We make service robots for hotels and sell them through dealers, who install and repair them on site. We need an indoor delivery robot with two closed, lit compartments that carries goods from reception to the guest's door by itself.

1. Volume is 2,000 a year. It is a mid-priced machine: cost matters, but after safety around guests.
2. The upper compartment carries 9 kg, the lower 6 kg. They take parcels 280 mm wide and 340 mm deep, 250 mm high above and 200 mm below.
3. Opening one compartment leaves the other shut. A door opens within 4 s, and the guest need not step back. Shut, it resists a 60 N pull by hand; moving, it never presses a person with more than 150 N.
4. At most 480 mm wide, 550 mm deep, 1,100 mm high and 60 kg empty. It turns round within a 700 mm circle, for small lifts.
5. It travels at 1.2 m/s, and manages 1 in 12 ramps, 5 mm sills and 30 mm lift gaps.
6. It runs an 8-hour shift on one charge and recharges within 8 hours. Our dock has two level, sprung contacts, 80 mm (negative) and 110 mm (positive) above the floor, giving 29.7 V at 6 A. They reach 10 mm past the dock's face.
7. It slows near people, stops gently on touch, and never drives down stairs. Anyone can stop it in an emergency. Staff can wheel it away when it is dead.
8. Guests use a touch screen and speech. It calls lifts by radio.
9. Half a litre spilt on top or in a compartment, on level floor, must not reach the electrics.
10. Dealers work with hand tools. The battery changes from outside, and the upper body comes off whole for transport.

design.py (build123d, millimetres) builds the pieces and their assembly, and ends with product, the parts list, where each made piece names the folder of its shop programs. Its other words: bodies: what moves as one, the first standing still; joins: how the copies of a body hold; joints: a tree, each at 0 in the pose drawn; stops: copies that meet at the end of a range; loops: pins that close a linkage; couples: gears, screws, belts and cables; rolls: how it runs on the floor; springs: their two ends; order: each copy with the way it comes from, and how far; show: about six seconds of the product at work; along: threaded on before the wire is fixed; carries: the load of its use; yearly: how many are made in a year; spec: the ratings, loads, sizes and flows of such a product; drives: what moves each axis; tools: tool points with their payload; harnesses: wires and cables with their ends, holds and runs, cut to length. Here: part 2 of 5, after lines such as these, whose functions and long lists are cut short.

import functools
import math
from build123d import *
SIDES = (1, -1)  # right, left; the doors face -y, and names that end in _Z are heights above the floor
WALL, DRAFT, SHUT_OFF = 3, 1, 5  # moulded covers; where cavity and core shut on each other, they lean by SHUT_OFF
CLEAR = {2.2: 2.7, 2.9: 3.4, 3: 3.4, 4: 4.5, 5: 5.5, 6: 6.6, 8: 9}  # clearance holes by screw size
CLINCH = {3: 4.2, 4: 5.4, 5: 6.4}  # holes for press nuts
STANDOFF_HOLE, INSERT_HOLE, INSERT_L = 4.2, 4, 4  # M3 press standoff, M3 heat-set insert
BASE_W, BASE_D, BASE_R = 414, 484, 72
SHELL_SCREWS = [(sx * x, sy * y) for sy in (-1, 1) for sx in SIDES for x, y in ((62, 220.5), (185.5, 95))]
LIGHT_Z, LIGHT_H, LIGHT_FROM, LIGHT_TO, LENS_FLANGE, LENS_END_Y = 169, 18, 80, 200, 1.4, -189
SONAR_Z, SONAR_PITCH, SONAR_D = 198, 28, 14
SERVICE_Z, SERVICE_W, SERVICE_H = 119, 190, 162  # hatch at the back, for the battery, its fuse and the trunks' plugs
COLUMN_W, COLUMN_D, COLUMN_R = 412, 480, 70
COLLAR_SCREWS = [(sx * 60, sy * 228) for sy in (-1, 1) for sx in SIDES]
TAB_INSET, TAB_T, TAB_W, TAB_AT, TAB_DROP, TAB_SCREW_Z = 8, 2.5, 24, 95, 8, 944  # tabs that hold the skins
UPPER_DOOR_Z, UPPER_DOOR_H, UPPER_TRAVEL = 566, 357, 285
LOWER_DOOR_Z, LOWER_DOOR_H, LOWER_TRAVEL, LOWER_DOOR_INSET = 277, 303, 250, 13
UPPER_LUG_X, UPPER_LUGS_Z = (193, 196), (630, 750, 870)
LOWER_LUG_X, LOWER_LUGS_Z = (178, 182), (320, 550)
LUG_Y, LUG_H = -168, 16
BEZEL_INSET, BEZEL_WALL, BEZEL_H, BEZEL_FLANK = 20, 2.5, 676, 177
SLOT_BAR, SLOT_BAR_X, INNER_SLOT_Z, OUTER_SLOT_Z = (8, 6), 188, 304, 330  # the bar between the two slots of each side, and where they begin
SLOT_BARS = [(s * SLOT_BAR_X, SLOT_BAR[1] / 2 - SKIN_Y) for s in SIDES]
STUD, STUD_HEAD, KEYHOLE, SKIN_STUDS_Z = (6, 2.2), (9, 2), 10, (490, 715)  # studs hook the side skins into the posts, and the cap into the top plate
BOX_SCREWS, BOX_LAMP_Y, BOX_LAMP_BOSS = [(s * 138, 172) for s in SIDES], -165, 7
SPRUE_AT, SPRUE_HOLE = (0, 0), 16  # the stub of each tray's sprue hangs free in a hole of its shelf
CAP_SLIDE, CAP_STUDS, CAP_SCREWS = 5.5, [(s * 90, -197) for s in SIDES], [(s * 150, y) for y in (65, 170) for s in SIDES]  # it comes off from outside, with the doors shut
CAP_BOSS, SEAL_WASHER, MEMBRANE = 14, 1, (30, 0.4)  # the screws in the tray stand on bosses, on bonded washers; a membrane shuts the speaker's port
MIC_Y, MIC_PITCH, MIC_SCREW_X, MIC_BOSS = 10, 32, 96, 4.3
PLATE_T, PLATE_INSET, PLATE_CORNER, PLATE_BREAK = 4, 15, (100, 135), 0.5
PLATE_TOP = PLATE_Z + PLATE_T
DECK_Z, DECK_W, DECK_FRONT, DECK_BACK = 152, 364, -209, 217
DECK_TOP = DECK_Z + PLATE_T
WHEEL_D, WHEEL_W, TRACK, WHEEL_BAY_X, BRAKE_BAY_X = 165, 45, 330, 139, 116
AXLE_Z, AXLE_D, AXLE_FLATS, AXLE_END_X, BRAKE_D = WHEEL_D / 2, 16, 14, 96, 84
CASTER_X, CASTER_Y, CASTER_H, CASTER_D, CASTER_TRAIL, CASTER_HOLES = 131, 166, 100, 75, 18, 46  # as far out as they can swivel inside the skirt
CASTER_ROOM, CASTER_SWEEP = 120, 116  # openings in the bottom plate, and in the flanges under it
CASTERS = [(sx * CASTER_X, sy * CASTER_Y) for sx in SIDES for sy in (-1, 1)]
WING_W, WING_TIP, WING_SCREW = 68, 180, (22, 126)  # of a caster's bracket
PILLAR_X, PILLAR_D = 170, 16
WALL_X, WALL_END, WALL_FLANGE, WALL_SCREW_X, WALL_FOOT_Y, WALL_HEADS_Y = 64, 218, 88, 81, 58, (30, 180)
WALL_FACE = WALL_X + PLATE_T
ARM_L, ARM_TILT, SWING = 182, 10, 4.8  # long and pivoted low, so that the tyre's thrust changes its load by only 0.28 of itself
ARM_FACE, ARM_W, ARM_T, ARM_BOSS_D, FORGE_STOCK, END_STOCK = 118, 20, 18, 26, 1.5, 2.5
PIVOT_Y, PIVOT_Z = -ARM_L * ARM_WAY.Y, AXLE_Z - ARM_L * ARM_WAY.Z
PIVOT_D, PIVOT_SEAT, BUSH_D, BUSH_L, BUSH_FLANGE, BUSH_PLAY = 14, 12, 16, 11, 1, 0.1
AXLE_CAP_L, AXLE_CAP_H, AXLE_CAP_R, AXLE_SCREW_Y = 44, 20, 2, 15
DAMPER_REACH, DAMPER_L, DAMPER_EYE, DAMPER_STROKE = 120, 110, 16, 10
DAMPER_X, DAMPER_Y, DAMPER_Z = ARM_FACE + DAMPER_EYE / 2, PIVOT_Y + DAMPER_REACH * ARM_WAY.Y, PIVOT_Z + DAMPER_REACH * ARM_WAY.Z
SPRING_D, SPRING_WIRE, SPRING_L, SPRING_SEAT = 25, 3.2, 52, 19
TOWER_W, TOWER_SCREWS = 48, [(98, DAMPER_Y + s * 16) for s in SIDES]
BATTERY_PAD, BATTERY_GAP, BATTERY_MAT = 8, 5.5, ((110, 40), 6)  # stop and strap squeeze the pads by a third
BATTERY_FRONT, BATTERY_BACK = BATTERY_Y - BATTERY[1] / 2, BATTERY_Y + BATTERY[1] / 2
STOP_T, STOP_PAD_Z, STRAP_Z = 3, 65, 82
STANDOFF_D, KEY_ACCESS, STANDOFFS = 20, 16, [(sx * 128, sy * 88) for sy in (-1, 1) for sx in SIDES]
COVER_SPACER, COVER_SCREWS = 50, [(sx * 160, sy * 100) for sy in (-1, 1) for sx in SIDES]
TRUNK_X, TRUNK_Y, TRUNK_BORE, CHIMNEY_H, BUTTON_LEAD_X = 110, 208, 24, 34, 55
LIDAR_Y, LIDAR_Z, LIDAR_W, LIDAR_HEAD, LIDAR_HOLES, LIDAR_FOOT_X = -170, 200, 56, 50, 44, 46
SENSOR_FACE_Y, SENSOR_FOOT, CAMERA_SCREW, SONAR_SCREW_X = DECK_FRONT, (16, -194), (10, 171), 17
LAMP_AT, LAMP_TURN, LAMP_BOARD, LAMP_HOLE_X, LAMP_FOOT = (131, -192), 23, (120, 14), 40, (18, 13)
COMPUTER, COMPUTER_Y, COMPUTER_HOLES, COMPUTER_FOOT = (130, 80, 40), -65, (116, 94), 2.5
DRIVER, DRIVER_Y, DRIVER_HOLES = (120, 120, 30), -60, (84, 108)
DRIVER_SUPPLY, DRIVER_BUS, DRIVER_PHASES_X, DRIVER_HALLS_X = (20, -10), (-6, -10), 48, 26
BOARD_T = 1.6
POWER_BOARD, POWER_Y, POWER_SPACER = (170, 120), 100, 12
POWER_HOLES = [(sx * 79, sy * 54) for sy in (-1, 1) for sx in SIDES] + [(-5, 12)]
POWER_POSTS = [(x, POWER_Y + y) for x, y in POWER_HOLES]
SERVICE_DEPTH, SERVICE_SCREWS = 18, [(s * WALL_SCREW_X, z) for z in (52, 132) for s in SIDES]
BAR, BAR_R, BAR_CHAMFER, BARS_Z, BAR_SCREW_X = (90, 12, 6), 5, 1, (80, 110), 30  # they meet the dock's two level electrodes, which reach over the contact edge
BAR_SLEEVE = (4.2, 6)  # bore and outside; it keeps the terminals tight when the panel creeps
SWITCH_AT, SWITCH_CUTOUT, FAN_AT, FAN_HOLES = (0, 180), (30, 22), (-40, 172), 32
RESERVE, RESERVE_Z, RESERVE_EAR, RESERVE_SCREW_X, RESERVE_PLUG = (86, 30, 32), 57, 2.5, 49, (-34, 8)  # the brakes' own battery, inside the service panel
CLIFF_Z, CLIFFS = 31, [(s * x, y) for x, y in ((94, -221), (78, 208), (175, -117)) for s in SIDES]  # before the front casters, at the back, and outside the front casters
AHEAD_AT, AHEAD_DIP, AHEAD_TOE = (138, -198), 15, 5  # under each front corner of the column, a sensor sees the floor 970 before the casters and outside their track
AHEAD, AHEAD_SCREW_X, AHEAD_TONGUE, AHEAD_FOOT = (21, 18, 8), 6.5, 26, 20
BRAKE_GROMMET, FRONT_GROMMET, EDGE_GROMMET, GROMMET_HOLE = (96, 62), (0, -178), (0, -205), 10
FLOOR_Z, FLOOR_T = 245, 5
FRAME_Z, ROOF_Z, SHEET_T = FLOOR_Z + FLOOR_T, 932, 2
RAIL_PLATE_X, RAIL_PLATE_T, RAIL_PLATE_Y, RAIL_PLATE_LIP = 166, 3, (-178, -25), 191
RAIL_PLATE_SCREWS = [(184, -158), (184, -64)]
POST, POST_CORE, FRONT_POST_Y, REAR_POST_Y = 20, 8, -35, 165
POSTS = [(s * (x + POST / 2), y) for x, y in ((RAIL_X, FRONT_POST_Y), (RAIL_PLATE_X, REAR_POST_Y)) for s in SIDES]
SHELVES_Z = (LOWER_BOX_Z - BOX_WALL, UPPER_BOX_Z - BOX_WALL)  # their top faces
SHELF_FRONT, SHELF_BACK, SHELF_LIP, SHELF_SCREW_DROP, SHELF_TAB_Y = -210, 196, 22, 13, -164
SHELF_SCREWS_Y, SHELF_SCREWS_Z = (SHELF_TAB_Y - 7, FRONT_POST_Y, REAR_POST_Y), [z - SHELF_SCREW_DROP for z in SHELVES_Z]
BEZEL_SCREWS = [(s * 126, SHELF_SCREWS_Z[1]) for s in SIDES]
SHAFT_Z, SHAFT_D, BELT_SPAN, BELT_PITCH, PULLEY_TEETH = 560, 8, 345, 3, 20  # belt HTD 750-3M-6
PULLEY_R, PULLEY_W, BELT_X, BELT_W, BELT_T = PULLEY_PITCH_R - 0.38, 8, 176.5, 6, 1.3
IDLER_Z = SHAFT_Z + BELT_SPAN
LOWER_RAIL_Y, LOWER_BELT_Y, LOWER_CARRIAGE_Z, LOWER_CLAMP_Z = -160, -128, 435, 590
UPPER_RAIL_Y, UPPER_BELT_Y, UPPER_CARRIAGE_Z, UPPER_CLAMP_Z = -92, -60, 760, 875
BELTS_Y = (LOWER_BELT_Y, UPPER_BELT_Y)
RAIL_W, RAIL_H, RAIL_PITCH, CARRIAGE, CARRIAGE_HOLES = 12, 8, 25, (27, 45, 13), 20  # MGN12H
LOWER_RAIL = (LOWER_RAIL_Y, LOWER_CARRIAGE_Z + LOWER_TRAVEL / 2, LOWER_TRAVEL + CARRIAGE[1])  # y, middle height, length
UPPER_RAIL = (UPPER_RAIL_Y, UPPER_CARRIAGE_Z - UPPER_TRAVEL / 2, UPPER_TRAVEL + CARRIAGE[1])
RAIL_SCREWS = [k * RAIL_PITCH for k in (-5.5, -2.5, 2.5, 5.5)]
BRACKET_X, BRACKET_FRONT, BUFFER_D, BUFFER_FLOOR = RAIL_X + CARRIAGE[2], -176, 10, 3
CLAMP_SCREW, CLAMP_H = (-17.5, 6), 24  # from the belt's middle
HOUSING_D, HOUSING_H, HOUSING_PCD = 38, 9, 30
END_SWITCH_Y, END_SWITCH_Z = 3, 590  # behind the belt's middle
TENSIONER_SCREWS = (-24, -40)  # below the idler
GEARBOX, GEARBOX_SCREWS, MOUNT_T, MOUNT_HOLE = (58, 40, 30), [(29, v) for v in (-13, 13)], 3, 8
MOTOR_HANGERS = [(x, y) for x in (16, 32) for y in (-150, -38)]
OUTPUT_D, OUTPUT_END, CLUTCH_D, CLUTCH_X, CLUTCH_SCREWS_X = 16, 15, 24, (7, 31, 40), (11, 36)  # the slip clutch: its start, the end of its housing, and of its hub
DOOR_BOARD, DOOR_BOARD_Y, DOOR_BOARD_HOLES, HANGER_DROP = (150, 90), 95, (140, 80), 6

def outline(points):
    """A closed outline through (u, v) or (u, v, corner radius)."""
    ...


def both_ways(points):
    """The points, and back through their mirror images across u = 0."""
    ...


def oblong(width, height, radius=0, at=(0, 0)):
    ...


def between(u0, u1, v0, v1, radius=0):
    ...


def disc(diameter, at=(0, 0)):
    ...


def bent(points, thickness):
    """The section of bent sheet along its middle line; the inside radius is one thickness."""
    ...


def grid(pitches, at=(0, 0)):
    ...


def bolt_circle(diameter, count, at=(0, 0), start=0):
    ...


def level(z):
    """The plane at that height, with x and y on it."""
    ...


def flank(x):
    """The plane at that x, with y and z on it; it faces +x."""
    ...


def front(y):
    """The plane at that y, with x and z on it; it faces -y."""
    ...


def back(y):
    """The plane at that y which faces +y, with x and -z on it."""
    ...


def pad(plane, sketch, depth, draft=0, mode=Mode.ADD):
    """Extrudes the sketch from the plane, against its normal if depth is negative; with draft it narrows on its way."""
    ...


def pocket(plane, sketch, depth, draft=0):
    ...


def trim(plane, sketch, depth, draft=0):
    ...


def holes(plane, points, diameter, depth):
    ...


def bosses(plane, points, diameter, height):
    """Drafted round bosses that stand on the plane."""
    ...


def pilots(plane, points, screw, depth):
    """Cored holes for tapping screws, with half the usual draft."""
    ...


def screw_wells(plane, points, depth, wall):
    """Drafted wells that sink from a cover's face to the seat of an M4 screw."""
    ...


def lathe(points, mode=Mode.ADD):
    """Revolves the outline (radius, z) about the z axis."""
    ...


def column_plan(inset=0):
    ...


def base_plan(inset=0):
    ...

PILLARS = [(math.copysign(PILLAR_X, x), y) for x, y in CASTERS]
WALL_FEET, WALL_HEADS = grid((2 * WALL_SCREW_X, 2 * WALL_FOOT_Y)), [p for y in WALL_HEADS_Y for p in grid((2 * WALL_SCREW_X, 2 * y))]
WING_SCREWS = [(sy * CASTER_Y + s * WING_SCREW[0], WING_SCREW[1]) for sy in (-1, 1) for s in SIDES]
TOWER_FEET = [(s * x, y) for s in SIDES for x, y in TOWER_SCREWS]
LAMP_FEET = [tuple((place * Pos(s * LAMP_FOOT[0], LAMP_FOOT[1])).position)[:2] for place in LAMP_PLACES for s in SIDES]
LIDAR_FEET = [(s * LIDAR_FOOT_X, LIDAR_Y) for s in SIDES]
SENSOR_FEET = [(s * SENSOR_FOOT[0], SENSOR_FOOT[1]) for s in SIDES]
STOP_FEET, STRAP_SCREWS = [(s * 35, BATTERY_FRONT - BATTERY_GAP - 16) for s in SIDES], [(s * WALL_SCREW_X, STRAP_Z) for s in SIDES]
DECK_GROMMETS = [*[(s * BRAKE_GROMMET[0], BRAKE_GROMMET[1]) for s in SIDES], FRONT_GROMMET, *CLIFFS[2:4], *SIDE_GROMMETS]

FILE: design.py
@functools.cache
def bottom_plate_blank():
    with BuildPart() as plate:
        pad(level(0), base_plan(PLATE_INSET), PLATE_T)
        for side in SIDES:
            pocket(level(0), between(side * WHEEL_BAY_X, side * BASE_W, -80, 80, 8), PLATE_T)
            pocket(level(0), between(side * BRAKE_BAY_X, side * BASE_W, -38, 38, 8), PLATE_T)
        holes(level(0), CASTERS, CASTER_ROOM, PLATE_T)
        for sx, sy in grid((2, 2)):
            pocket(level(0), between(sx * PLATE_CORNER[0], sx * BASE_W, sy * PLATE_CORNER[1], sy * BASE_D), PLATE_T)
        holes(level(0), STANDOFFS, KEY_ACCESS, PLATE_T)  # for the key that frees the column
        holes(level(0), [EDGE_GROMMET], GROMMET_HOLE, PLATE_T)
        holes(level(0), WALL_FEET, CLEAR[4], PLATE_T)
        holes(level(0), SHELL_SCREWS + STOP_FEET, 4, PLATE_T)
        holes(level(0), CLIFFS, 5, PLATE_T)
    return plate.part


@functools.cache
def make_bottom_plate():
    """The edges that a hand meets from below are broken: the outline with its bays, and the holes for the key."""
    with BuildPart() as plate:
        add(bottom_plate_blank())
        underside = plate.faces().sort_by(Axis.Z)[0]
        chamfer(underside.outer_wire().edges() + underside.inner_wires().edges().group_by(SortBy.RADIUS)[-1], PLATE_BREAK)
    return plate.part


@functools.cache
def make_caster_bracket():
    """Its leg is screwed to a chassis wall; its wing carries a caster below and a pillar above."""
    high = WING_SCREW[1] - CASTER_H
    with BuildPart() as bracket:
        pad(front(WING_W / 2), angle_section(WING_TIP - WALL_FACE, high + 10, PLATE_T), WING_W)
        fillet(bracket.edges().filter_by(Axis.Z).group_by(Axis.X)[-1], 12)
        holes(flank(0), [(s * WING_SCREW[0], high) for s in SIDES], CLEAR[5], PLATE_T)
        holes(level(0), grid((CASTER_HOLES, CASTER_HOLES), (CASTER_X - WALL_FACE, 0)), CLINCH[5], PLATE_T)
        holes(level(0), [(PILLAR_X - WALL_FACE, 0)], CLEAR[6], PLATE_T)
    return bracket.part


def tapped_rod(diameter, length, thread, depth):
    """A chamfered rod, tapped at both ends."""
    with BuildPart() as rod:
        pad(level(0), disc(diameter), length)
        chamfer(rod.edges().filter_by(GeomType.CIRCLE), 0.5)
        pocket(level(0), disc(thread), depth)
        pocket(level(length), disc(thread), -depth)
    return rod.part


PILLAR_ROD, STANDOFF_ROD = (PILLAR_D, DECK_Z - CASTER_H - PLATE_T, 6, 13), (STANDOFF_D, FLOOR_Z - DECK_TOP, 8, 18)


@functools.cache
def make_pillar():
    return tapped_rod(*PILLAR_ROD)


@functools.cache
def make_standoff():
    return tapped_rod(*STANDOFF_ROD)


@functools.cache
def make_chassis_wall():
    """A channel from the bottom plate to the deck, with a seat for the pivot pin and an arch for the swing arm; both ends are alike, so it serves on either side."""
    t, height, web = PLATE_T, DECK_Z - PLATE_TOP, WALL_X + PLATE_T / 2
    face = Plane((WALL_X, 0, -PLATE_TOP), (0, 1, 0), (1, 0, 0))
    with BuildPart() as wall:
        pad(front(WALL_END), bent([(WALL_FLANGE, t / 2), (web, t / 2), (web, height - t / 2), (WALL_FLANGE, height - t / 2)], t), 2 * WALL_END)
        trim(flank(WALL_X), outline(both_ways([(70, 0), (70, 16), (92, 48, 8), (152, 48, 8), (152, 20), (200, 20), (200, height)])), WALL_FLANGE)
        for way in SIDES:
            pad(level(0), bent([(web, way * 152), (web, way * (WALL_END - t / 2)), (WALL_FLANGE, way * (WALL_END - t / 2))], t), height - 3 * t)
        pocket(face, oblong(100, 56, 12, (0, 86)), t)
        holes(face, [(s * PIVOT_Y, PIVOT_Z) for s in SIDES], PIVOT_SEAT, t)
        holes(face, WING_SCREWS, 5, t)
        holes(level(0), WALL_FEET, 4, t)
        holes(level(height), WALL_HEADS, 4, -t)
        holes(front(WALL_END), [(x, z - PLATE_TOP) for x, z in SERVICE_SCREWS + STRAP_SCREWS], 4, 2 * WALL_END)
    return wall.part


@functools.cache
def make_deck():
    with BuildPart() as deck:
        pad(level(0), between(-DECK_W / 2, DECK_W / 2, DECK_FRONT, DECK_BACK, 35), PLATE_T)
        for side in SIDES:
            pocket(level(0), between(side * BRAKE_BAY_X, side * BASE_W, -72, 72, 8), PLATE_T)
        pocket(level(0), between(DRIVER_BUS[0] - 12, DRIVER_SUPPLY[0] + 13, DRIVER_SUPPLY[1] - 11, DRIVER_SUPPLY[1] + 11, 6), PLATE_T)
        pocket(level(0), oblong(124, 70, 12, (0, DECK_BACK)), PLATE_T)  # for the leads of battery and charging bars
        holes(level(0), DECK_GROMMETS, GROMMET_HOLE, PLATE_T)
        holes(level(0), STANDOFFS, CLEAR[8], PLATE_T)
        holes(level(0), PILLARS, CLEAR[6], PLATE_T)
        holes(level(0), WALL_HEADS + grid(DRIVER_HOLES, (0, DRIVER_Y)), CLEAR[4], PLATE_T)
        holes(level(0), TOWER_FEET + COVER_SCREWS + LIDAR_FEET + SENSOR_FEET + LAMP_FEET + grid(COMPUTER_HOLES, (0, COMPUTER_Y)), 4, PLATE_T)
        holes(level(0), POWER_POSTS, STANDOFF_HOLE, PLATE_T)
    return deck.part


SPIGOT_D, SPIGOT_L, PIN_THREAD = PIVOT_SEAT - 0.04, PLATE_T - 0.3, 13


@functools.cache
def make_pivot_pin():
    """Bright h9 bar that carries both arms, so that the wheels stand parallel; its spigots sit in the walls' reamed seats."""
    r, small, end = PIVOT_D / 2, SPIGOT_D / 2, WALL_X + SPIGOT_L
    half = [(0, end), (small - 0.5, end), (small, end - 0.5), (small, WALL_X), (r - 0.3, WALL_X), (r, WALL_X - 0.3)]
    with BuildPart() as pin:
        lathe([*half, *[(u, -z) for u, z in reversed(half)]])
        for way in SIDES:
            pocket(level(way * end), disc(6), -way * PIN_THREAD)
    return pin.part


AXLE_SEAT = (AXLE_D + 0.06, AXLE_FLATS / 2 - 0.5)  # width and depth in arm and cap: 1 mm stays between them, so they squeeze the flats
ARM_X, ARM_END, ARM_THREAD = ARM_FACE - ARM_W / 2, ARM_L - 0.5, 16
ARM_BOSS = (BUSH_FLANGE + BUSH_PLAY, WALL_X - BUSH_FLANGE - BUSH_PLAY)


@functools.cache
def arm_forging():
    """A crank from a wide boss near the robot's middle, round the front caster, to a head for the axle; it is parted at z = 0."""
    (x0, x1), inner, outer, end = ARM_BOSS, ARM_FACE - ARM_W, ARM_FACE + FORGE_STOCK, ARM_END + END_STOCK
    web = [(x0 + 3, 0), (x1 - 3, 0), (x1 - 3, 33, 20), (outer, 93, 25), (outer, end - 8), (inner + 1, end - 8), (inner + 1, 108, 25), (x0 + 3, 20, 12)]
    with BuildPart() as forging:
        for plan, height in ((outline(web), ARM_T / 2), (between(inner - 1, outer + 0.5, end - 30, end, 4.5), AXLE_CAP_L / 2)):
            pad(level(0), plan, height, 3)
            fillet([e for e in forging.edges().group_by(Axis.Z)[-1] if e.center().Y > 1], 2)
        with BuildPart(mode=Mode.PRIVATE) as boss:
            pad(flank(x0 - FORGE_STOCK), outline(both_ways([(ARM_BOSS_D / 2, 0), (ARM_BOSS_D / 2 - 0.7, ARM_BOSS_D / 2, 12)])), x1 - x0 + 2 * FORGE_STOCK)
            trim(level(0), between(x0 - FORGE_STOCK, x1 + FORGE_STOCK, -ARM_BOSS_D, ARM_BOSS_D), ARM_BOSS_D, 3)
        add(boss.part)
        mirror(about=Plane.XY)
    return forging.part


@functools.cache
def make_swing_arm():
    """The pivot lies on x, and y runs back to the axle; turned over, it is the left one."""
    with BuildPart() as arm:
        add(arm_forging())
        trim(level(-AXLE_CAP_L), between(ARM_BOSS[0], ARM_FACE, -ARM_BOSS_D, ARM_END), 2 * AXLE_CAP_L)
        pocket(flank(ARM_BOSS[1]), disc(ARM_BOSS_D + 4), FORGE_STOCK)
        pocket(flank(0), disc(BUSH_D), WALL_X)
        chamfer(arm.edges(Select.LAST).filter_by(GeomType.CIRCLE), 0.5)
        pocket(flank(ARM_FACE), disc(6, (DAMPER_REACH, 0)), -PIN_THREAD)
        pocket(back(ARM_END), oblong(2 * ARM_W, AXLE_SEAT[0], at=(ARM_X, 0)), -AXLE_SEAT[1])
        holes(back(ARM_END), [(ARM_X, s * AXLE_SCREW_Y) for s in SIDES], 6, -ARM_THREAD)
    return arm.part


@functools.cache
def make_axle_cap():
    with BuildPart() as cap:
        pad(level(0), oblong(AXLE_CAP_L, ARM_W, AXLE_CAP_R), AXLE_CAP_H)
        pocket(level(0), oblong(AXLE_SEAT[0], ARM_W), AXLE_SEAT[1])
        holes(level(0), [(s * AXLE_SCREW_Y, 0) for s in SIDES], CLEAR[6], AXLE_CAP_H)
    return cap.part


def angle_section(foot, height, thickness):
    """An angle whose outer corner is the origin: the foot runs along u, the leg up v."""
    return bent([(foot, thickness / 2), (thickness / 2, thickness / 2), (thickness / 2, height)], thickness)


@functools.cache
def make_damper_tower():
    eye = DAMPER_Z + DAMPER_L - DECK_TOP
    with BuildPart() as tower:
        pad(front(TOWER_W / 2), angle_section(29, eye + 10, PLATE_T), TOWER_W)
        fillet(tower.edges().filter_by(Axis.X).group_by(Axis.Z)[-1], 6)
        holes(flank(0), [(0, eye)], 6, PLATE_T)
        holes(level(0), [(ARM_FACE - x, y - DAMPER_Y) for x, y in TOWER_SCREWS], CLEAR[4], PLATE_T)
    return tower.part


@functools.cache
def make_battery_pad():
    with BuildPart() as mat:
        pad(level(0), oblong(*BATTERY_MAT[0], BATTERY_MAT[1]), BATTERY_PAD)
    return mat.part


@functools.cache
def make_battery_stop():
    """An angle on the bottom plate, whose foot points away from the battery."""
    width, high = BATTERY_MAT[0]
    with BuildPart() as stop:
        pad(flank(-width / 2), angle_section(24, STOP_PAD_Z + high / 2 - PLATE_TOP, STOP_T), width)
        fillet(stop.edges().filter_by(Axis.Y).group_by(Axis.Z)[-1], BATTERY_MAT[1])
        holes(level(0), [(x, BATTERY_FRONT - BATTERY_GAP - y) for x, y in STOP_FEET], CLEAR[4], STOP_T)
    return stop.part


@functools.cache
def make_battery_strap():
    """A hat across the ends of the chassis walls, which presses the battery against its stop."""
    t, high, ear = SHEET_T, BATTERY_MAT[0][1], WALL_END - BATTERY_BACK - BATTERY_GAP
    with BuildPart() as strap:
        pad(level(-high / 2), bent(both_ways([(WALL_FLANGE - 1, ear + t / 2), (WALL_X - t, ear + t / 2), (WALL_X - t, t / 2)]), t), high)
        holes(front(ear), [(x, 0) for x, _ in STRAP_SCREWS], CLEAR[4], -t)
    return strap.part


@functools.cache
def make_lidar_bracket():
    top, leg = LIDAR_Z - DECK_TOP, LIDAR_W / 2 + 5
    with BuildPart() as bracket:
        pad(front(LIDAR_W / 2), bent(both_ways([(LIDAR_FOOT_X + 7, SHEET_T / 2), (leg, SHEET_T / 2), (leg, top - SHEET_T / 2)]), SHEET_T), LIDAR_W)
        holes(level(top), grid((LIDAR_HOLES, LIDAR_HOLES)), CLEAR[3], -SHEET_T)
        holes(level(0), [(s * LIDAR_FOOT_X, 0) for s in SIDES], CLEAR[4], SHEET_T)
    return bracket.part


CAMERA_SCREWS, SONAR_SCREWS = [(s * CAMERA_SCREW[0], CAMERA_SCREW[1]) for s in SIDES], [(s * SONAR_SCREW_X, SONAR_Z) for s in SIDES]


@functools.cache
def make_sensor_bracket():
    with BuildPart() as bracket:
        pad(flank(-25), angle_section(23, SONAR_Z + 8 - DECK_TOP, SHEET_T), 50)
        fillet(bracket.edges().filter_by(Axis.Y).group_by(Axis.Z)[-1], 4)
        holes(front(0), [(x, z - DECK_TOP) for x, z in CAMERA_SCREWS + SONAR_SCREWS], CLEAR[3], -SHEET_T)
        holes(level(0), [(x, y - SENSOR_FACE_Y) for x, y in SENSOR_FEET], CLEAR[4], SHEET_T)
    return bracket.part


@functools.cache
def make_lamp_bracket():
    high, half = LIGHT_Z - DECK_TOP, LAMP_FOOT[0] + 8
    with BuildPart() as bracket:
        pad(flank(-half), angle_section(LAMP_FOOT[1] + 7, high, SHEET_T), 2 * half)
        pad(front(0), between(-LAMP_HOLE_X - 7, LAMP_HOLE_X + 7, 2 * SHEET_T + 2, high + 7, 3), -SHEET_T)
        holes(front(0), [(s * LAMP_HOLE_X, high) for s in SIDES], STANDOFF_HOLE, -SHEET_T)
        holes(level(0), [(s * LAMP_FOOT[0], LAMP_FOOT[1]) for s in SIDES], CLEAR[4], SHEET_T)
    return bracket.part


BAR_SCREWS = [(s * BAR_SCREW_X, z) for z in BARS_Z for s in SIDES]
SERVICE_WALL, PANEL_BOSS, RESERVE_SCREWS = 2.5, 7, [(s * RESERVE_SCREW_X, RESERVE_Z) for s in SIDES]


@functools.cache
def make_service_panel():
    """The hatch: a dish that carries the charging bars, the main switch, the fan and the reserve battery; z points into the robot."""
    floor, local = SERVICE_WALL - SERVICE_DEPTH, lambda p: (p[0], p[1] - SERVICE_Z)
    posts = [local(p) for p in grid((FAN_HOLES, FAN_HOLES), FAN_AT) + RESERVE_SCREWS]
    with BuildPart() as panel:
        pad(level(0), oblong(SERVICE_W, SERVICE_H, 8), -SERVICE_DEPTH, DRAFT)
        fillet(panel.edges().group_by(Axis.Z)[0], 1.5 * SERVICE_WALL)
        pocket(level(0), oblong(SERVICE_W - 2 * SERVICE_WALL, SERVICE_H - 2 * SERVICE_WALL, 5.5), floor, DRAFT)
        fillet(panel.edges(Select.LAST).group_by(Axis.Z)[0], SERVICE_WALL / 2)
        screw_wells(Plane((0, 0, -SERVICE_DEPTH), (-1, 0, 0), (0, 0, -1)), [local(p) for p in SERVICE_SCREWS], SERVICE_DEPTH, SERVICE_WALL)
        bosses(level(floor), posts, 6, PANEL_BOSS)
        pilots(level(floor + PANEL_BOSS), posts, 2.9, -PANEL_BOSS)
        for k in range(-3, 4):
            pocket(level(floor), oblong(34 if abs(k) < 3 else 20, 2.6, 1, local((FAN_AT[0], FAN_AT[1] + 5 * k))), -SERVICE_WALL)
        pocket(level(floor), oblong(*SWITCH_CUTOUT, at=local(SWITCH_AT)), -SERVICE_WALL)
        holes(level(floor), [local(p) for p in BAR_SCREWS], BAR_SLEEVE[1] + 0.3, -SERVICE_WALL)
    return panel.part


@functools.cache
def make_charging_bar():
    with BuildPart() as bar:
        pad(level(0), oblong(*BAR[:2], BAR_R), BAR[2])
        chamfer(bar.edges().group_by(Axis.Z)[-1], BAR_CHAMFER)
        holes(level(0), [(s * BAR_SCREW_X, 0) for s in SIDES], 4, BAR[2])
    return bar.part


# ---------------------------------------------------------------- column frame and door drives

RAIL_PLATE_FEET = [(s * x, y) for s in SIDES for x, y in RAIL_PLATE_SCREWS]
AHEAD_PLACES = [Location((s * AHEAD_AT[0], AHEAD_AT[1], FLOOR_Z), (0, 0, s * AHEAD_TOE)) for s in SIDES]  # the bend of each bracket
AHEAD_SEAT = Location((0, 0, -SHEET_T / 2), (AHEAD_DIP, 0, 0)) * Pos(0, AHEAD[1] / 2 - AHEAD_TONGUE, SHEET_T / 2)  # of the sensor on it
AHEAD_SCREWS = [(s * AHEAD_SCREW_X, 0) for s in SIDES]
AHEAD_FEET = [tuple((place * Pos(x, AHEAD_FOOT)).position)[:2] for place in AHEAD_PLACES for x, _ in AHEAD_SCREWS]


@functools.cache
def make_column_floor():
    with BuildPart() as floor:
        pad(level(0), column_plan(3), FLOOR_T)
        holes(level(0), STANDOFFS, CLEAR[8], FLOOR_T)
        holes(level(0), POSTS, CLEAR[5], FLOOR_T)
        holes(level(0), RAIL_PLATE_FEET, CLEAR[4], FLOOR_T)
        holes(level(0), COLLAR_SCREWS + SLOT_BARS, CLEAR[3] + 0.2, FLOOR_T)
        holes(level(0), [(s * TRUNK_X, TRUNK_Y) for s in SIDES], TRUNK_BORE + 7, FLOOR_T)
        for place in AHEAD_PLACES:
            pocket(Plane(place).offset(-FLOOR_Z), between(-AHEAD[0] / 2 - 1.5, AHEAD[0] / 2 + 1.5, -AHEAD_TONGUE - 4, AHEAD_FOOT / 2, 3), FLOOR_T)
        holes(level(0), AHEAD_FEET, 3, FLOOR_T)
    return floor.part


@functools.cache
def make_cliff_bracket():
    """Screwed under the column floor; its tongue dips, and holds a look-ahead sensor in a window, above the lidar's plane."""
    middle, dip = -SHEET_T / 2, math.radians(AHEAD_DIP)
    path = [(AHEAD_FOOT + 6, middle), (0, middle), (-AHEAD_TONGUE * math.cos(dip), middle - AHEAD_TONGUE * math.sin(dip))]
    with BuildPart() as bracket:
        pad(flank(-AHEAD[0] / 2 - 1), bent(path, SHEET_T), AHEAD[0] + 2)
        holes(level(0), [(x, AHEAD_FOOT) for x, _ in AHEAD_SCREWS], CLEAR[3], -SHEET_T)
        holes(Plane(AHEAD_SEAT), AHEAD_SCREWS, CLEAR[3], -SHEET_T)
    return bracket.part


def post_section():
    """Corners of the 20 x 20 profile with four slots of 6."""
    side = [(10, -9.2), (10, -3.1), (8.2, -3.1), (8.2, -5.6), (6.6, -5.6), (POST_CORE / 2, -3), (POST_CORE / 2, 3), (6.6, 5.6), (8.2, 5.6), (8.2, 3.1), (10, 3.1), (10, 9.2)]
    return [(c * x - s * y, s * x + c * y) for c, s in ((1, 0), (0, 1), (-1, 0), (0, -1)) for x, y in side]


POST_L, POST_THREAD, SLOT_BAR_THREAD, KEYHOLE_DEPTH = ROOF_Z - FRAME_Z, 16, 9, 2.5


@functools.cache
def make_post():
    with BuildPart() as post:
        pad(level(0), outline(post_section()), POST_L)
        pocket(level(0), disc(5), POST_THREAD)
        pocket(level(POST_L), disc(5), -POST_THREAD)
        holes(flank(-POST / 2), [(0, z - FRAME_Z) for z in SHELF_SCREWS_Z], CLEAR[3], POST)
        holes(flank(POST / 2), [(0, z + KEYHOLE - FRAME_Z) for z in SKIN_STUDS_Z], KEYHOLE, -KEYHOLE_DEPTH)  # a stud's head enters the slot here
    return post.part


@functools.cache
def make_slot_bar():
    with BuildPart() as bar:
        pad(level(0), oblong(*SLOT_BAR), POST_L)
        pocket(level(0), disc(3), SLOT_BAR_THREAD)
        pocket(level(POST_L), disc(3), -SLOT_BAR_THREAD)
    return bar.part


def flange(plane, start, end, length):
    """A flange turned at a sheet's edge. On the plane, u points into the sheet and v along the flange from the outer corner; it runs from start to end along the normal."""
    pad(plane.offset(start), angle_section(4 * SHEET_T, length, SHEET_T), end - start)


@functools.cache
def make_shelf():
    """Its top is z = 0. The upper one carries the door motors and the door board on press standoffs."""
    x, drop = RAIL_PLATE_X, -SHELF_SCREW_DROP
    with BuildPart() as shelf:
        pad(level(0), between(-x + 3 * SHEET_T, x - 3 * SHEET_T, SHELF_FRONT + 3 * SHEET_T, SHELF_BACK - 3 * SHEET_T, 4), -SHEET_T)
        for side in SIDES:
            edge = Plane((side * x, 0, 0), (-side, 0, 0), (0, -side, 0))
            for y0, y1 in ((SHELF_TAB_Y - 14, SHELF_TAB_Y + 14), (FRONT_POST_Y - 8, REAR_POST_Y + 12)):
                flange(edge, -side * y0, -side * y1, SHELF_LIP)
        flange(Plane((0, SHELF_BACK, 0), (0, -1, 0), (1, 0, 0)), -152, 152, SHELF_LIP)
        flange(Plane((0, SHELF_FRONT, 0), (0, 1, 0), (-1, 0, 0)), -148, 148, SHELF_LIP)
        holes(flank(-x), [(y, drop) for y in SHELF_SCREWS_Y], CLINCH[3], 2 * x)
        holes(front(SHELF_FRONT), [(x, drop) for x, _ in BEZEL_SCREWS], CLINCH[4], -SHEET_T)
        holes(level(0), BOX_SCREWS, CLINCH[4], -SHEET_T)
        holes(level(0), [SPRUE_AT], SPRUE_HOLE, -SHEET_T)
        holes(level(0), MOTOR_HANGERS + grid(DOOR_BOARD_HOLES, (0, DOOR_BOARD_Y)), STANDOFF_HOLE, -SHEET_T)
    return shelf.part


ROOF_SIDE, ROOF_BACK = (size / 2 - TAB_INSET - TAB_T for size in (COLUMN_W, COLUMN_D))
ROOF_FRONT = BEZEL_INSET + BEZEL_WALL - COLUMN_D / 2

@functools.cache
def make_top_plate():
    """A frame whose four raised flanges take the tabs of skins and bezel."""
    neck, high = 3 * SHEET_T, TAB_SCREW_Z - ROOF_Z
    ear = [(181, -179), (181, -188, 3), (194, -188, 4), (194, -172, 3), (ROOF_SIDE - neck, -165)]  # over the slot bar
    corners = [(145, ROOF_FRONT + neck, 5), (170, -179), *ear, (ROOF_SIDE - neck, 182, 5), (148, ROOF_BACK - neck, 5)]
    with BuildPart() as plate:
        pad(level(0), outline(both_ways(corners)), SHEET_T)
        for side in SIDES:
            flange(Plane((side * ROOF_SIDE, 0, 0), (-side, 0, 0), (0, side, 0)), -140, 140, high + 7)
        flange(Plane((0, ROOF_BACK, 0), (0, -1, 0), (-1, 0, 0)), -125, 125, high + 7)
        flange(Plane((0, ROOF_FRONT, 0), (0, 1, 0), (1, 0, 0)), -125, 125, high + 7)
        pocket(level(0), between(-130, 130, -140, 215, 12), SHEET_T)
        holes(flank(-ROOF_SIDE), [(s * TAB_AT, high) for s in SIDES], CLINCH[4], 2 * ROOF_SIDE)
        holes(front(ROOF_BACK), [(s * TAB_AT, high) for s in SIDES], CLINCH[4], COLUMN_D)
        for x, y in CAP_STUDS:
            pocket(level(0), disc(KEYHOLE, (x, y + CAP_SLIDE)) + oblong(STUD[0] + 0.4, CAP_SLIDE + STUD[0] + 1, 3, (x, y + CAP_SLIDE / 2)), SHEET_T)
        for points, diameter in ((CAP_SCREWS, CLINCH[4]), (SLOT_BARS, CLEAR[3]), (POSTS, CLEAR[5]), (RAIL_PLATE_FEET, CLEAR[4])):
            holes(level(0), points, diameter, SHEET_T)
    return plate.part


def rail_screws():
    return [(y, z + step) for y, z, _ in (LOWER_RAIL, UPPER_RAIL) for step in RAIL_SCREWS]


def buffers():
    """Below and above the lower door's rail, then the upper door's."""
    return [(y - CARRIAGE_HOLES / 2, z + way * (length + BUFFER_D) / 2) for y, z, length in (LOWER_RAIL, UPPER_RAIL) for way in (-1, 1)]


def housing_screws():
    return [p for y in BELTS_Y for p in bolt_circle(HOUSING_PCD, 3, (y, SHAFT_Z), -90)]


def tensioner_screws():
    return [(y, IDLER_Z + drop) for y in BELTS_Y for drop in TENSIONER_SCREWS]


@functools.cache
def make_right_rail_plate():
    """It carries both doors' rails, belts and end switches on one side."""
    t, (y0, y1) = RAIL_PLATE_T, RAIL_PLATE_Y
    face = Plane((RAIL_PLATE_X, 0, -FRAME_Z), (0, 1, 0), (1, 0, 0))
    web = RAIL_PLATE_X + t / 2
    with BuildPart() as plate:
        pad(front(-50), bent([(RAIL_PLATE_LIP, t / 2), (web, t / 2), (web, POST_L - t / 2), (RAIL_PLATE_LIP, POST_L - t / 2)], t), -50 - y0)
        pad(face, between(-60, y1, FRAME_Z + 12, SHELVES_Z[1] + 10, 4), t)
        for window in ((-140, -55, 290, 425), (-144, -108, 625, 835), (-76, -58, 630, 835)):
            pocket(face, between(*window, 8), t)
        holes(face, [(y, SHAFT_Z) for y in BELTS_Y], 19, t)
        for y in BELTS_Y:
            pocket(face, oblong(10, 16, 4, (y, IDLER_Z)), t)
        holes(face, [(y, z) for y in SHELF_SCREWS_Y[:2] for z in SHELF_SCREWS_Z], CLEAR[3], t)
        holes(face, [(y + END_SWITCH_Y, END_SWITCH_Z) for y in BELTS_Y], 5, t)
        holes(face, rail_screws() + buffers() + housing_screws() + tensioner_screws(), 3, t)
        holes(level(0), RAIL_PLATE_SCREWS, CLINCH[4], POST_L)
    return plate.part


@functools.cache
def make_left_rail_plate():
    with BuildPart() as plate:
        mirror(make_right_rail_plate(), about=Plane.YZ)
    return plate.part


def clamp_screws(belt_y, z):
    return [(belt_y + CLAMP_SCREW[0], z + s * CLAMP_SCREW[1]) for s in SIDES]


def bracket_flag(face, belt_y, z, reach):
    """The tongue that an end switch senses."""
    pad(face, between(belt_y - reach, belt_y + END_SWITCH_Y + 4, z - 5, z + 5, 2), SHEET_T)


def lower_bracket(flag_z):
    """A flat strip that joins the lower door's lugs, its carriage and its belt; the origin is the carriage's middle."""
    face = Plane((-LOWER_RAIL_Y, -LOWER_CARRIAGE_Z, 0))
    with BuildPart() as bracket:
        pad(face, between(BRACKET_FRONT, LOWER_BELT_Y - 12, LOWER_LUGS_Z[0] - 10, LOWER_CLAMP_Z + CLAMP_H / 2, 3), SHEET_T)
        bracket_flag(face, LOWER_BELT_Y, flag_z, 20)
        holes(face, [(LUG_Y, z) for z in LOWER_LUGS_Z] + grid((CARRIAGE_HOLES,) * 2, (LOWER_RAIL_Y, LOWER_CARRIAGE_Z)) + clamp_screws(LOWER_BELT_Y, LOWER_CLAMP_Z), CLEAR[3], SHEET_T)
    return bracket.part


@functools.cache
def make_right_lower_bracket():
    return lower_bracket(END_SWITCH_Z)


@functools.cache
def make_left_lower_bracket():
    return lower_bracket(END_SWITCH_Z - LOWER_TRAVEL)


def upper_bracket(side, flag_z):
    """It steps out over the lower door's drive to the upper door's lugs; the origin is the carriage's middle."""
    face = Plane((min(0, side * SHEET_T), -UPPER_RAIL_Y, -UPPER_CARRIAGE_Z), (0, 1, 0), (1, 0, 0))
    step, back = UPPER_LUG_X[0] - SHEET_T - BRACKET_X, UPPER_BELT_Y - 12
    low, high = UPPER_LUGS_Z[0] - 10, UPPER_CLAMP_Z + CLAMP_H / 2
    path = [(0, back - UPPER_RAIL_Y), (0, -18.5), (step, -18.5 - step), (step, BRACKET_FRONT - UPPER_RAIL_Y)]
    with BuildPart() as bracket:
        pad(level(low - UPPER_CARRIAGE_Z), bent([(side * (x + SHEET_T / 2), y) for x, y in path], SHEET_T), high - low)
        if flag_z < low:
            pad(face, between(back - 16, back, flag_z - 5, low + 5, 2), SHEET_T)
        bracket_flag(face, UPPER_BELT_Y, flag_z, 20)
        for z0, z1 in zip(UPPER_LUGS_Z, UPPER_LUGS_Z[1:]):
            pocket(face.offset(side * step), between(-160, -134, z0 + 15, z1 - 15, 8), SHEET_T)
        holes(face.offset(side * step), [(LUG_Y, z) for z in UPPER_LUGS_Z], CLINCH[3], SHEET_T)
        holes(face, grid((CARRIAGE_HOLES,) * 2, (UPPER_RAIL_Y, UPPER_CARRIAGE_Z)) + clamp_screws(UPPER_BELT_Y, UPPER_CLAMP_Z), CLEAR[3], SHEET_T)
    return bracket.part


@functools.cache
def make_right_upper_bracket():
    return upper_bracket(1, END_SWITCH_Z)


@functools.cache
def make_left_upper_bracket():
    return upper_bracket(-1, END_SWITCH_Z + UPPER_TRAVEL)


@functools.cache
def make_belt_clamp():
    """The belt slides sideways between a plain jaw and a toothed one; x is measured from the belt loop's middle."""
    base, height = 1.6, 9.4
    posts = clamp_screws(0, 0)
    with BuildPart() as clamp:
        pad(level(0), between(CLAMP_SCREW[0] - 4, 3.5 - PULLEY_R, -CLAMP_H / 2, CLAMP_H / 2), base, DRAFT)
        for x in (-PULLEY_R - BELT_T - 1.8, 1.2 - PULLEY_R):
            pad(level(base), between(x, x + 1.8, 0.5 - CLAMP_H / 2, CLAMP_H / 2 - 0.5), height - base, DRAFT / 2)
        for k in range(-3, 4):
            pad(level(base), oblong(2, 1.2, 0.5, (1 - PULLEY_R, k * BELT_PITCH)), height - base, DRAFT / 2)
        bosses(level(base), posts, 6, height - base)
        pilots(level(height), posts, 2.9, -height)
    return clamp.part


@functools.cache
def make_tensioner():
    with BuildPart() as plate:
        pad(level(0), between(-7, 7, TENSIONER_SCREWS[1] - 9, 7, 3), RAIL_PLATE_T)
        with BuildSketch():
            with Locations(*[(0, drop) for drop in TENSIONER_SCREWS]):
                SlotOverall(9, CLEAR[3], rotation=90)
        extrude(amount=RAIL_PLATE_T, mode=Mode.SUBTRACT)
        pocket(level(0), disc(CLEAR[4]), RAIL_PLATE_T)
    return plate.part


BEARING_608 = (8, 12.5, 22, 7)  # bore, between the rings, outside, width


@functools.cache
def make_bearing_housing():
    """It shuts a 608 bearing in against the rail plate, which lies at z = 0."""
    r, seat, wide = HOUSING_D / 2, BEARING_608[2] / 2, BEARING_608[3]
    with BuildPart() as housing:
        lathe([(seat + 0.5, 0), (r - 0.5, 0), (r, 0.5), (r, HOUSING_H), (seat - 1.5, HOUSING_H), (seat - 1.5, wide), (seat, wide), (seat, 0.5)])
        holes(level(0), bolt_circle(HOUSING_PCD, 3, start=-90), CLEAR[3], HOUSING_H)
    return housing.part


SHAFT_L, SHAFT_CHAMFER, FLAT_L, FLAT_DEPTH = 2 * BELT_X + PULLEY_W, 0.8, 6, 0.5
FLATS_X = (BELT_X, CLUTCH_SCREWS_X[1], -BELT_X)


@functools.cache
def make_cross_shaft():
    """Ground bar, with a flat under each set screw."""
    with BuildPart() as shaft:
        pad(flank(-SHAFT_L / 2), disc(SHAFT_D), SHAFT_L)
        chamfer(shaft.edges().filter_by(GeomType.CIRCLE), SHAFT_CHAMFER)
        for x in FLATS_X:
            pocket(level(FLAT_DEPTH - SHAFT_D / 2), oblong(FLAT_L, SHAFT_D, at=(x, 0)), -FLAT_DEPTH)
    return shaft.part


def gearbox_screws():
    return [(y + way * u, SHAFT_Z + v) for y, way in zip(BELTS_Y, (-1, 1)) for u, v in GEARBOX_SCREWS]


HANGER_Z = SHELVES_Z[1] - SHEET_T - HANGER_DROP


@functools.cache
def make_motor_bracket():
    """The torque arm of both gearmotors: each rides on its own shaft, and two rubber mounts keep it from turning."""
    face = Plane((MOUNT_T, 0, -HANGER_Z), (0, 1, 0), (1, 0, 0))
    y0, y1 = LOWER_BELT_Y - 38, UPPER_BELT_Y + 38
    with BuildPart() as bracket:
        pad(Plane((MOUNT_T, y0, 0), (1, 0, 0), (0, 1, 0)), angle_section(37, HANGER_Z - SHAFT_Z + GEARBOX[1] / 2 + 1, SHEET_T), y1 - y0)
        holes(face, [(y, SHAFT_Z) for y in BELTS_Y], 22, SHEET_T)
        holes(face, gearbox_screws(), MOUNT_HOLE, SHEET_T)
        holes(level(0), MOTOR_HANGERS, CLEAR[3], -SHEET_T)
    return bracket.part


# ---------------------------------------------------------------- circuit boards

PACK_FULL = 29.4  # volts: seven cells at 4.2, which the 24 V rails reach after a charge

# The sockets of each board, from J1 on: kind, edge, place along that edge, and the nets from pin 1
POWER_SOCKETS = {
    "battery": ("XT60 male", "+Y", 16, "GND VBAT"),
    "switch": ("XT60 male", "+Y", 56, "VFUSED VSW"),
    "driver": ("XT60 female", "-Y", 54, "GND VDRIVE"),
    "charge": ("XT30", "+Y", -8, "GND VDOCK"),
    "computer": ("XH", "-Y", -12, "VPC GND CAN_H CAN_L"),
    "front": ("PH", "-Y", -31, "+5V TRIG ECHO GND VAUX LAMPS VAUX LAMPS"),
    "bus": ("PH", "-Y", 4, "ENABLE GND CAN_H CAN_L STOP_1"),
    "fan": ("PH", "+Y", -23, "VAUX FAN"),
    "trunk": ("Micro-Fit", "+Y", -62, "+24V CAN_H VRELEASE STOP_1 GND CAN_L RELEASE STOP_2"),
    "right brake": ("PH", "+X", -15, "BRAKE GND"),
    "left brake": ("PH", "-X", -15, "BRAKE GND"),
    "front floor": ("PH", "-Y", -58, "VAUX GND CLIFF1 VAUX GND CLIFF2 EDGE GND VAUX GND CLIFF5 VAUX GND CLIFF6"),
    "rear floor": ("PH", "+Y", -40, "VAUX GND CLIFF3 VAUX GND CLIFF4 FRAME"),
    "reserve": ("PH", "-X", 30, "VRESERVE GND"),
}
DOOR_SOCKETS = {
    "trunk": ("Micro-Fit", "-Y", -20, POWER_SOCKETS["trunk"][3]),
    "head": ("PH", "-Y", -48, "VHEAD GND TX RX VAUX LAMP2 VAUX GND CURTAIN2 BROW GND"),
    "lower motor": ("PH", "+Y", 44, "M1_A M1_B +3V3 GND ENC1_A ENC1_B"),
    "upper motor": ("PH", "+Y", 20, "M2_A M2_B +3V3 GND ENC2_A ENC2_B"),
    "shut": ("XH", "+X", 12, "VAUX GND SHUT1 VAUX GND SHUT2"),  # the end switches' plugs don't fit the motors' sockets
    "open": ("XH", "-X", 12, "VAUX GND OPEN1 VAUX GND OPEN2"),
    "lamp": ("PH", "+Y", -48, "VAUX LAMP1 VAUX GND CURTAIN1"),
    "buttons": ("PH", "-Y", 20, "STOP_A STOP_1 STOP_A STOP_2 VRELEASE RELEASE KEY GND"),
    "right floor": ("PH", "+X", -15, "VAUX GND AHEAD1 SILL GND"),
    "left floor": ("PH", "-X", -15, "VAUX GND AHEAD2"),
}
LAMP_SOCKETS, MIC_SOCKETS = {"supply": ("PH SMD", "+X", 0, "+12V GND")}, {"tablet": ("GH", "+Y", 0, "+3V3 GND CLOCK DATA1 DATA2 DATA3")}
MIC_BOARD, MIC_PORTS = (2 * MIC_SCREW_X + 10, 18), [(k * MIC_PITCH / 2, 0) for k in range(-5, 6, 2)]
GASKET, GASKET_T, GASKET_HOLE = ((5 * MIC_PITCH + 18, 16), 3), 6, 5
PEG_D, PEG_PITCH, PEG_INSET, FUSE_PEG_D, FUSE_AT = 3, 4.7, 4.6, 2.4, (36, 52)  # pegs of a Micro-Fit header and of the fuse holder

# Size, screws and their holes
POWER_BLANK, DOOR_BLANK = (POWER_BOARD, POWER_HOLES, 3.2), (DOOR_BOARD, grid(DOOR_BOARD_HOLES), 3.2)
LAMP_BLANK, MIC_BLANK = (LAMP_BOARD, [(s * LAMP_HOLE_X, 0) for s in SIDES], 3.2), (MIC_BOARD, [(s * MIC_SCREW_X, 0) for s in SIDES], 2.7)


def bare_board(size, screws, hole):
    with BuildPart() as board:
        pad(level(0), oblong(*size, 2), BOARD_T)
        holes(level(0), screws, hole, BOARD_T)
    return board.part


@functools.cache
def make_power_board():
    with BuildPart() as board:
        add(bare_board(*POWER_BLANK))
        holes(level(0), [(POWER_SOCKETS["trunk"][2] + s * PEG_PITCH / 2, POWER_BOARD[1] / 2 - PEG_INSET) for s in SIDES], PEG_D, BOARD_T)
        holes(level(0), [FUSE_AT], FUSE_PEG_D, BOARD_T)
    return board.part


@functools.cache
def make_door_board():
    with BuildPart() as board:
        add(bare_board(*DOOR_BLANK))
        holes(level(0), [(DOOR_SOCKETS["trunk"][2] + s * PEG_PITCH / 2, PEG_INSET - DOOR_BOARD[1] / 2) for s in SIDES], PEG_D, BOARD_T)
    return board.part


@functools.cache
def make_lamp_board():
    return bare_board(*LAMP_BLANK)


@functools.cache
def make_microphone_board():
    return bare_board(*MIC_BLANK)


@functools.cache
def make_microphone_gasket():
    """Foam that leads each port in the cap to its own microphone, faced with a membrane that keeps spills out; the board squeezes it by over a quarter."""
    with BuildPart() as gasket:
        pad(level(0), oblong(*GASKET[0], GASKET[1]), GASKET_T)
        holes(level(0), MIC_PORTS, GASKET_HOLE, GASKET_T - MEMBRANE[1])
    return gasket.part


# ---------------------------------------------------------------- bought units; the hub motor's z points away from the robot

BEARING_6003, BEARING_6001 = (17, 22.8, 35, 10), (12, 17.1, 28, 8)
DRUM_R, MAGNET_R, STATOR_R, STACK, STATOR_TEETH, MAGNETS, COVER_PCD = 65, 57, 53.5, 20, 27, 30, 122
BACK_IRON_R, COVER_THREAD = 61, 7  # the steel ring behind the magnets, and the depth of the cover's tapped holes
HUB_FACE, HUB_BEARINGS_Z = WHEEL_W / 2 - 5, (-WHEEL_W / 2 + 1.5, WHEEL_W / 2 - 11)


@functools.cache
def make_hub_axle():
    """Hollow for the leads, with two flats where the arm clamps it."""
    end, (inner, outer) = AXLE_END_X - TRACK / 2, HUB_BEARINGS_Z
    with BuildPart() as axle:
        lathe([(4.5, end), (7.5, end), (8, end + 0.5), (8, -26), (8.5, -26), (8.5, inner + 10), (11, inner + 10), (11, outer - 1), (8, outer - 1), (8, outer), (6, outer), (6, outer + 7.5), (0, outer + 7.5), (0, -4), (4.5, -4)])
        for side in SIDES:
            pocket(level(end), oblong(AXLE_D, 4, at=(0, side * (AXLE_FLATS / 2 + 2))), ARM_FACE - AXLE_END_X)
        pocket(flank(0), disc(6, (0, -7.5)), 12)
    return axle.part


@functools.cache
def make_hub_stator():
    with BuildPart() as stator:
        with BuildSketch(level(-STACK / 2)):
            Circle(38)
            with PolarLocations(45, STATOR_TEETH):
                Rectangle(16, 4.5)
            with PolarLocations(STATOR_R - 1.25, STATOR_TEETH):
                Rectangle(2, 10)
        extrude(amount=STACK)
        for way in SIDES:
            pocket(level(way * 2), disc(64), way * STACK)
        holes(level(-2), bolt_circle(44, 6), 12, 4)
        pocket(level(-2), disc(22), 4)
    return stator.part


@functools.cache
def make_hub_winding():
    """A coil on each tooth, and the ring of wire that links them."""
    with BuildPart() as coil:
        pad(flank(40), oblong(8.6, STACK + 7, 3.5) - oblong(4.5, STACK), 11)
    with BuildPart() as winding:
        with PolarLocations(0, STATOR_TEETH):
            add(coil.part)
        pad(level(-STACK / 2 - 0.5), disc(83) - disc(78), -1.5)
    return winding.part


@functools.cache
def make_hub_hall_board():
    """An arc for the Hall sensors, and a tongue that reads the encoder ring."""
    with BuildPart() as board:
        revolve(Plane.XZ * between(42, 51, -STACK / 2 - 4.7, -STACK / 2 - 3.5), Axis.Z, 70)
        pad(level(-STACK / 2 - 3.5), between(25, 44, 0, 12), -1.2)
    return board.part


@functools.cache
def make_hub_drum():
    """A cup with a ribbed end wall and the outer bearing's seat."""
    face, seat = WHEEL_W / 2, HUB_BEARINGS_Z[1]
    with BuildPart() as drum:
        lathe([(MAGNET_R, -HUB_FACE), (DRUM_R, -HUB_FACE), (DRUM_R, face - 2), (DRUM_R - 6, face), (0, face), (0, seat + 8.5), (12, seat + 8.5), (12, seat + 8), (14, seat + 8), (14, seat), (18, seat), (18, face - 4), (MAGNET_R, face - 4)])
        with BuildSketch(level(face - 4)):
            with PolarLocations(37, 6):
                Rectangle(41, 3)
        extrude(amount=-3.5)
        holes(level(-HUB_FACE), bolt_circle(COVER_PCD, 6), 4, COVER_THREAD)
        add(make_hub_back_iron(), mode=Mode.SUBTRACT)
    return drum.part


@functools.cache
def make_hub_back_iron():
    """Cast into the drum; it carries the flux from each magnet to the next."""
    with BuildPart() as back_iron:
        pad(level(-STACK / 2), disc(2 * BACK_IRON_R) - disc(2 * MAGNET_R), STACK)
    return back_iron.part


@functools.cache
def make_hub_magnets():
    with BuildPart() as magnets:
        with BuildSketch(level(-STACK / 2 - 1)):
            Circle(MAGNET_R)
            Circle(STATOR_R + 0.6, mode=Mode.SUBTRACT)
            with PolarLocations(STATOR_R + 1, MAGNETS):
                Rectangle(3, 0.8, mode=Mode.SUBTRACT)
        extrude(amount=STACK + 2)
    return magnets.part


@functools.cache
def make_hub_cover():
    face, seat = -WHEEL_W / 2, HUB_BEARINGS_Z[0]
    with BuildPart() as cover:
        lathe([(13, face), (52, face), (55, face + 2.5), (DRUM_R, face + 2.5), (DRUM_R, -HUB_FACE), (21, -HUB_FACE), (21, seat + 10), (17.5, seat + 10), (17.5, seat), (13, seat)])
        holes(level(face), bolt_circle(COVER_PCD, 6), CLEAR[4], 5)
    return cover.part


BRAKE_X, BRAKE_DISC_Z = ARM_FACE + 0.5, (-30, -27)


@functools.cache
def make_hub_brake():
    """Magnet, armature and pressure plate, fast on the axle; without current its springs clamp the disc."""
    r, face, (low, high) = BRAKE_D / 2, BRAKE_X - TRACK / 2, BRAKE_DISC_Z
    with BuildPart() as brake:
        lathe([(AXLE_D / 2, face), (r, face, 1.5), (r, high + 3), (17, high + 3), (17, high + 0.2), (r - 4, high + 0.2), (r - 4, low - 0.2), (AXLE_D / 2, low - 0.2)])
    return brake.part


@functools.cache
def make_hub_brake_disc():
    """A friction disc on a sleeve of the hub's cover."""
    r, (low, high) = BRAKE_D / 2 - 5, BRAKE_DISC_Z
    with BuildPart() as brake_disc:
        lathe([(12, low), (r, low), (r, high), (16, high), (16, -WHEEL_W / 2), (12, -WHEEL_W / 2)])
    return brake_disc.part


@functools.cache
def make_tyre():
    r, half = WHEEL_D / 2, WHEEL_W / 2
    grooves = [p for z in (-8, 8) for p in ((r, z - 1.5), (r - 2, z - 1), (r - 2, z + 1), (r, z + 1.5))]
    with BuildPart() as tyre:
        lathe([(DRUM_R, -half), (r, -half, 9), *grooves, (r, half, 9), (DRUM_R, half)])
    return tyre.part


@functools.cache
def make_ring(bore, outside, width):
    with BuildPart() as ring:
        pad(level(0), disc(outside) - disc(bore), width)
    return ring.part


@functools.cache
def make_pivot_bush():
    """Pressed in, its bore is E10."""
    bore = PIVOT_D / 2 + 0.03
    with BuildPart() as bush:
        lathe([(bore, BUSH_FLANGE), (11, BUSH_FLANGE), (11, 0), (BUSH_D / 2, 0), (BUSH_D / 2, -BUSH_L), (bore, -BUSH_L)])
    return bush.part


@functools.cache
def make_grommet():
    """It is pushed into a plate that lies on z = 0, until its barb catches below."""
    r, top = GROMMET_HOLE / 2, PLATE_T + 1.5
    with BuildPart() as grommet:
        lathe([(3.5, -2), (r - 0.5, -2), (r + 0.4, 0), (r, 0), (r, PLATE_T), (r + 1.5, PLATE_T), (r + 1.5, top, 0.8), (3.5, top, 1)])
    return grommet.part


@functools.cache
def make_rubber_mount():
    """It sits in a hole of a sheet that lies on z = 0."""
    r, top = MOUNT_HOLE / 2, SHEET_T + MOUNT_T
    with BuildPart() as mount:
        lathe([(2.1, -MOUNT_T), (r + 1.5, -MOUNT_T, 0.8), (r + 1.5, 0), (r, 0), (r, SHEET_T), (r + 1.5, SHEET_T), (r + 1.5, top, 0.8), (2.1, top)])
    return mount.part


def damper_eye():
    pad(flank(-DAMPER_EYE / 2), disc(15), DAMPER_EYE - 0.1)
    pocket(flank(-DAMPER_EYE / 2), disc(8.05), DAMPER_EYE)


PISTON_Z = 55  # above the lower eye


@functools.cache
def make_damper_rod():
    """Lower eye, spring seat, rod and piston."""
    with BuildPart() as rod:
        lathe([(0, 5), (5, 5), (5, SPRING_SEAT - 3), (13, SPRING_SEAT - 3), (13, SPRING_SEAT), (2.5, SPRING_SEAT), (2.5, PISTON_Z - 3), (5.45, PISTON_Z - 3), (5.45, PISTON_Z + 3), (0, PISTON_Z + 3)])
        damper_eye()
    return rod.part


@functools.cache
def make_damper_body():
    """Upper eye, spring collar and the cylinder, whose ends stop the piston."""
    collar, low, high = SPRING_SEAT + SPRING_L - DAMPER_L, PISTON_Z - DAMPER_L - 3 - DAMPER_STROKE, PISTON_Z - DAMPER_L + 3 + DAMPER_STROKE
    with BuildPart() as body:
        lathe([(0, -5), (5, -5), (7, -12), (7, collar + 3), (13, collar + 3), (13, collar), (7, collar), (7, low - 6), (2.55, low - 6), (2.55, low), (5.5, low), (5.5, high), (0, high)])
        damper_eye()
    return body.part


@functools.cache
def make_caster_plate():
    """Mounting plate, race and king pin; z = 0 is the floor."""
    with BuildPart() as plate:
        pad(level(CASTER_H), oblong(60, 60, 6), -3)
        lathe([(0, CASTER_H - 3), (22, CASTER_H - 3), (22, CASTER_H - 10), (6, CASTER_H - 10), (6, CASTER_H - 16.1), (11, CASTER_H - 16.1), (11, CASTER_H - 18.5), (0, CASTER_H - 18.5)])
        holes(level(CASTER_H), grid((CASTER_HOLES, CASTER_HOLES)), CLEAR[5], -3)
    return plate.part


@functools.cache
def make_caster_fork():
    crown, hub = CASTER_H - 16, (CASTER_TRAIL, CASTER_D / 2)
    with BuildPart() as fork:
        pad(level(crown), disc(50) - disc(12.1), 6)
        for side in SIDES:
            pad(flank(side * 13.5), outline([(-18, crown), (hub[0] - 8, hub[1] - 8, 6), (hub[0] + 10, hub[1] - 8, 6), (18, crown)]), side * 2.5)
        pad(flank(-18), disc(8, hub), 36)
    return fork.part


@functools.cache
def make_caster_wheel():
    half = [(4.05, 13.3), (10, 13.3), (12, 6), (26, 6), (28, 12), (CASTER_D / 2, 12, 7)]
    with BuildPart() as wheel:
        lathe([*half, *[(p[0], -p[1], *p[2:]) for p in reversed(half)]])
    return wheel.part


SOCKET = {"XT60": (16, 8.6, 8), "MR30": (12.2, 6, 6), "RJ45": (14, 13.5, 13), "USB-A": (16.5, 8.5, 12), "XH 4": (12.8, 6.2, 5), "GH 4": (6.7, 4.7, 3),
          "GH 6": (9.2, 4.7, 3), **{f"PH {pins}": (2 * pins + 2.3, 5, 4.5) for pins in range(2, 9)}}


def socket(plane, at, kind):
    """The mouth of a socket in a unit's face; the plane faces out."""
    width, height, depth = SOCKET[kind]
    pocket(plane, oblong(width, height, at=at), -depth)
    pad(plane.offset(-depth), oblong(width - 4, 1, at=at), depth - 1)  # the row of contacts
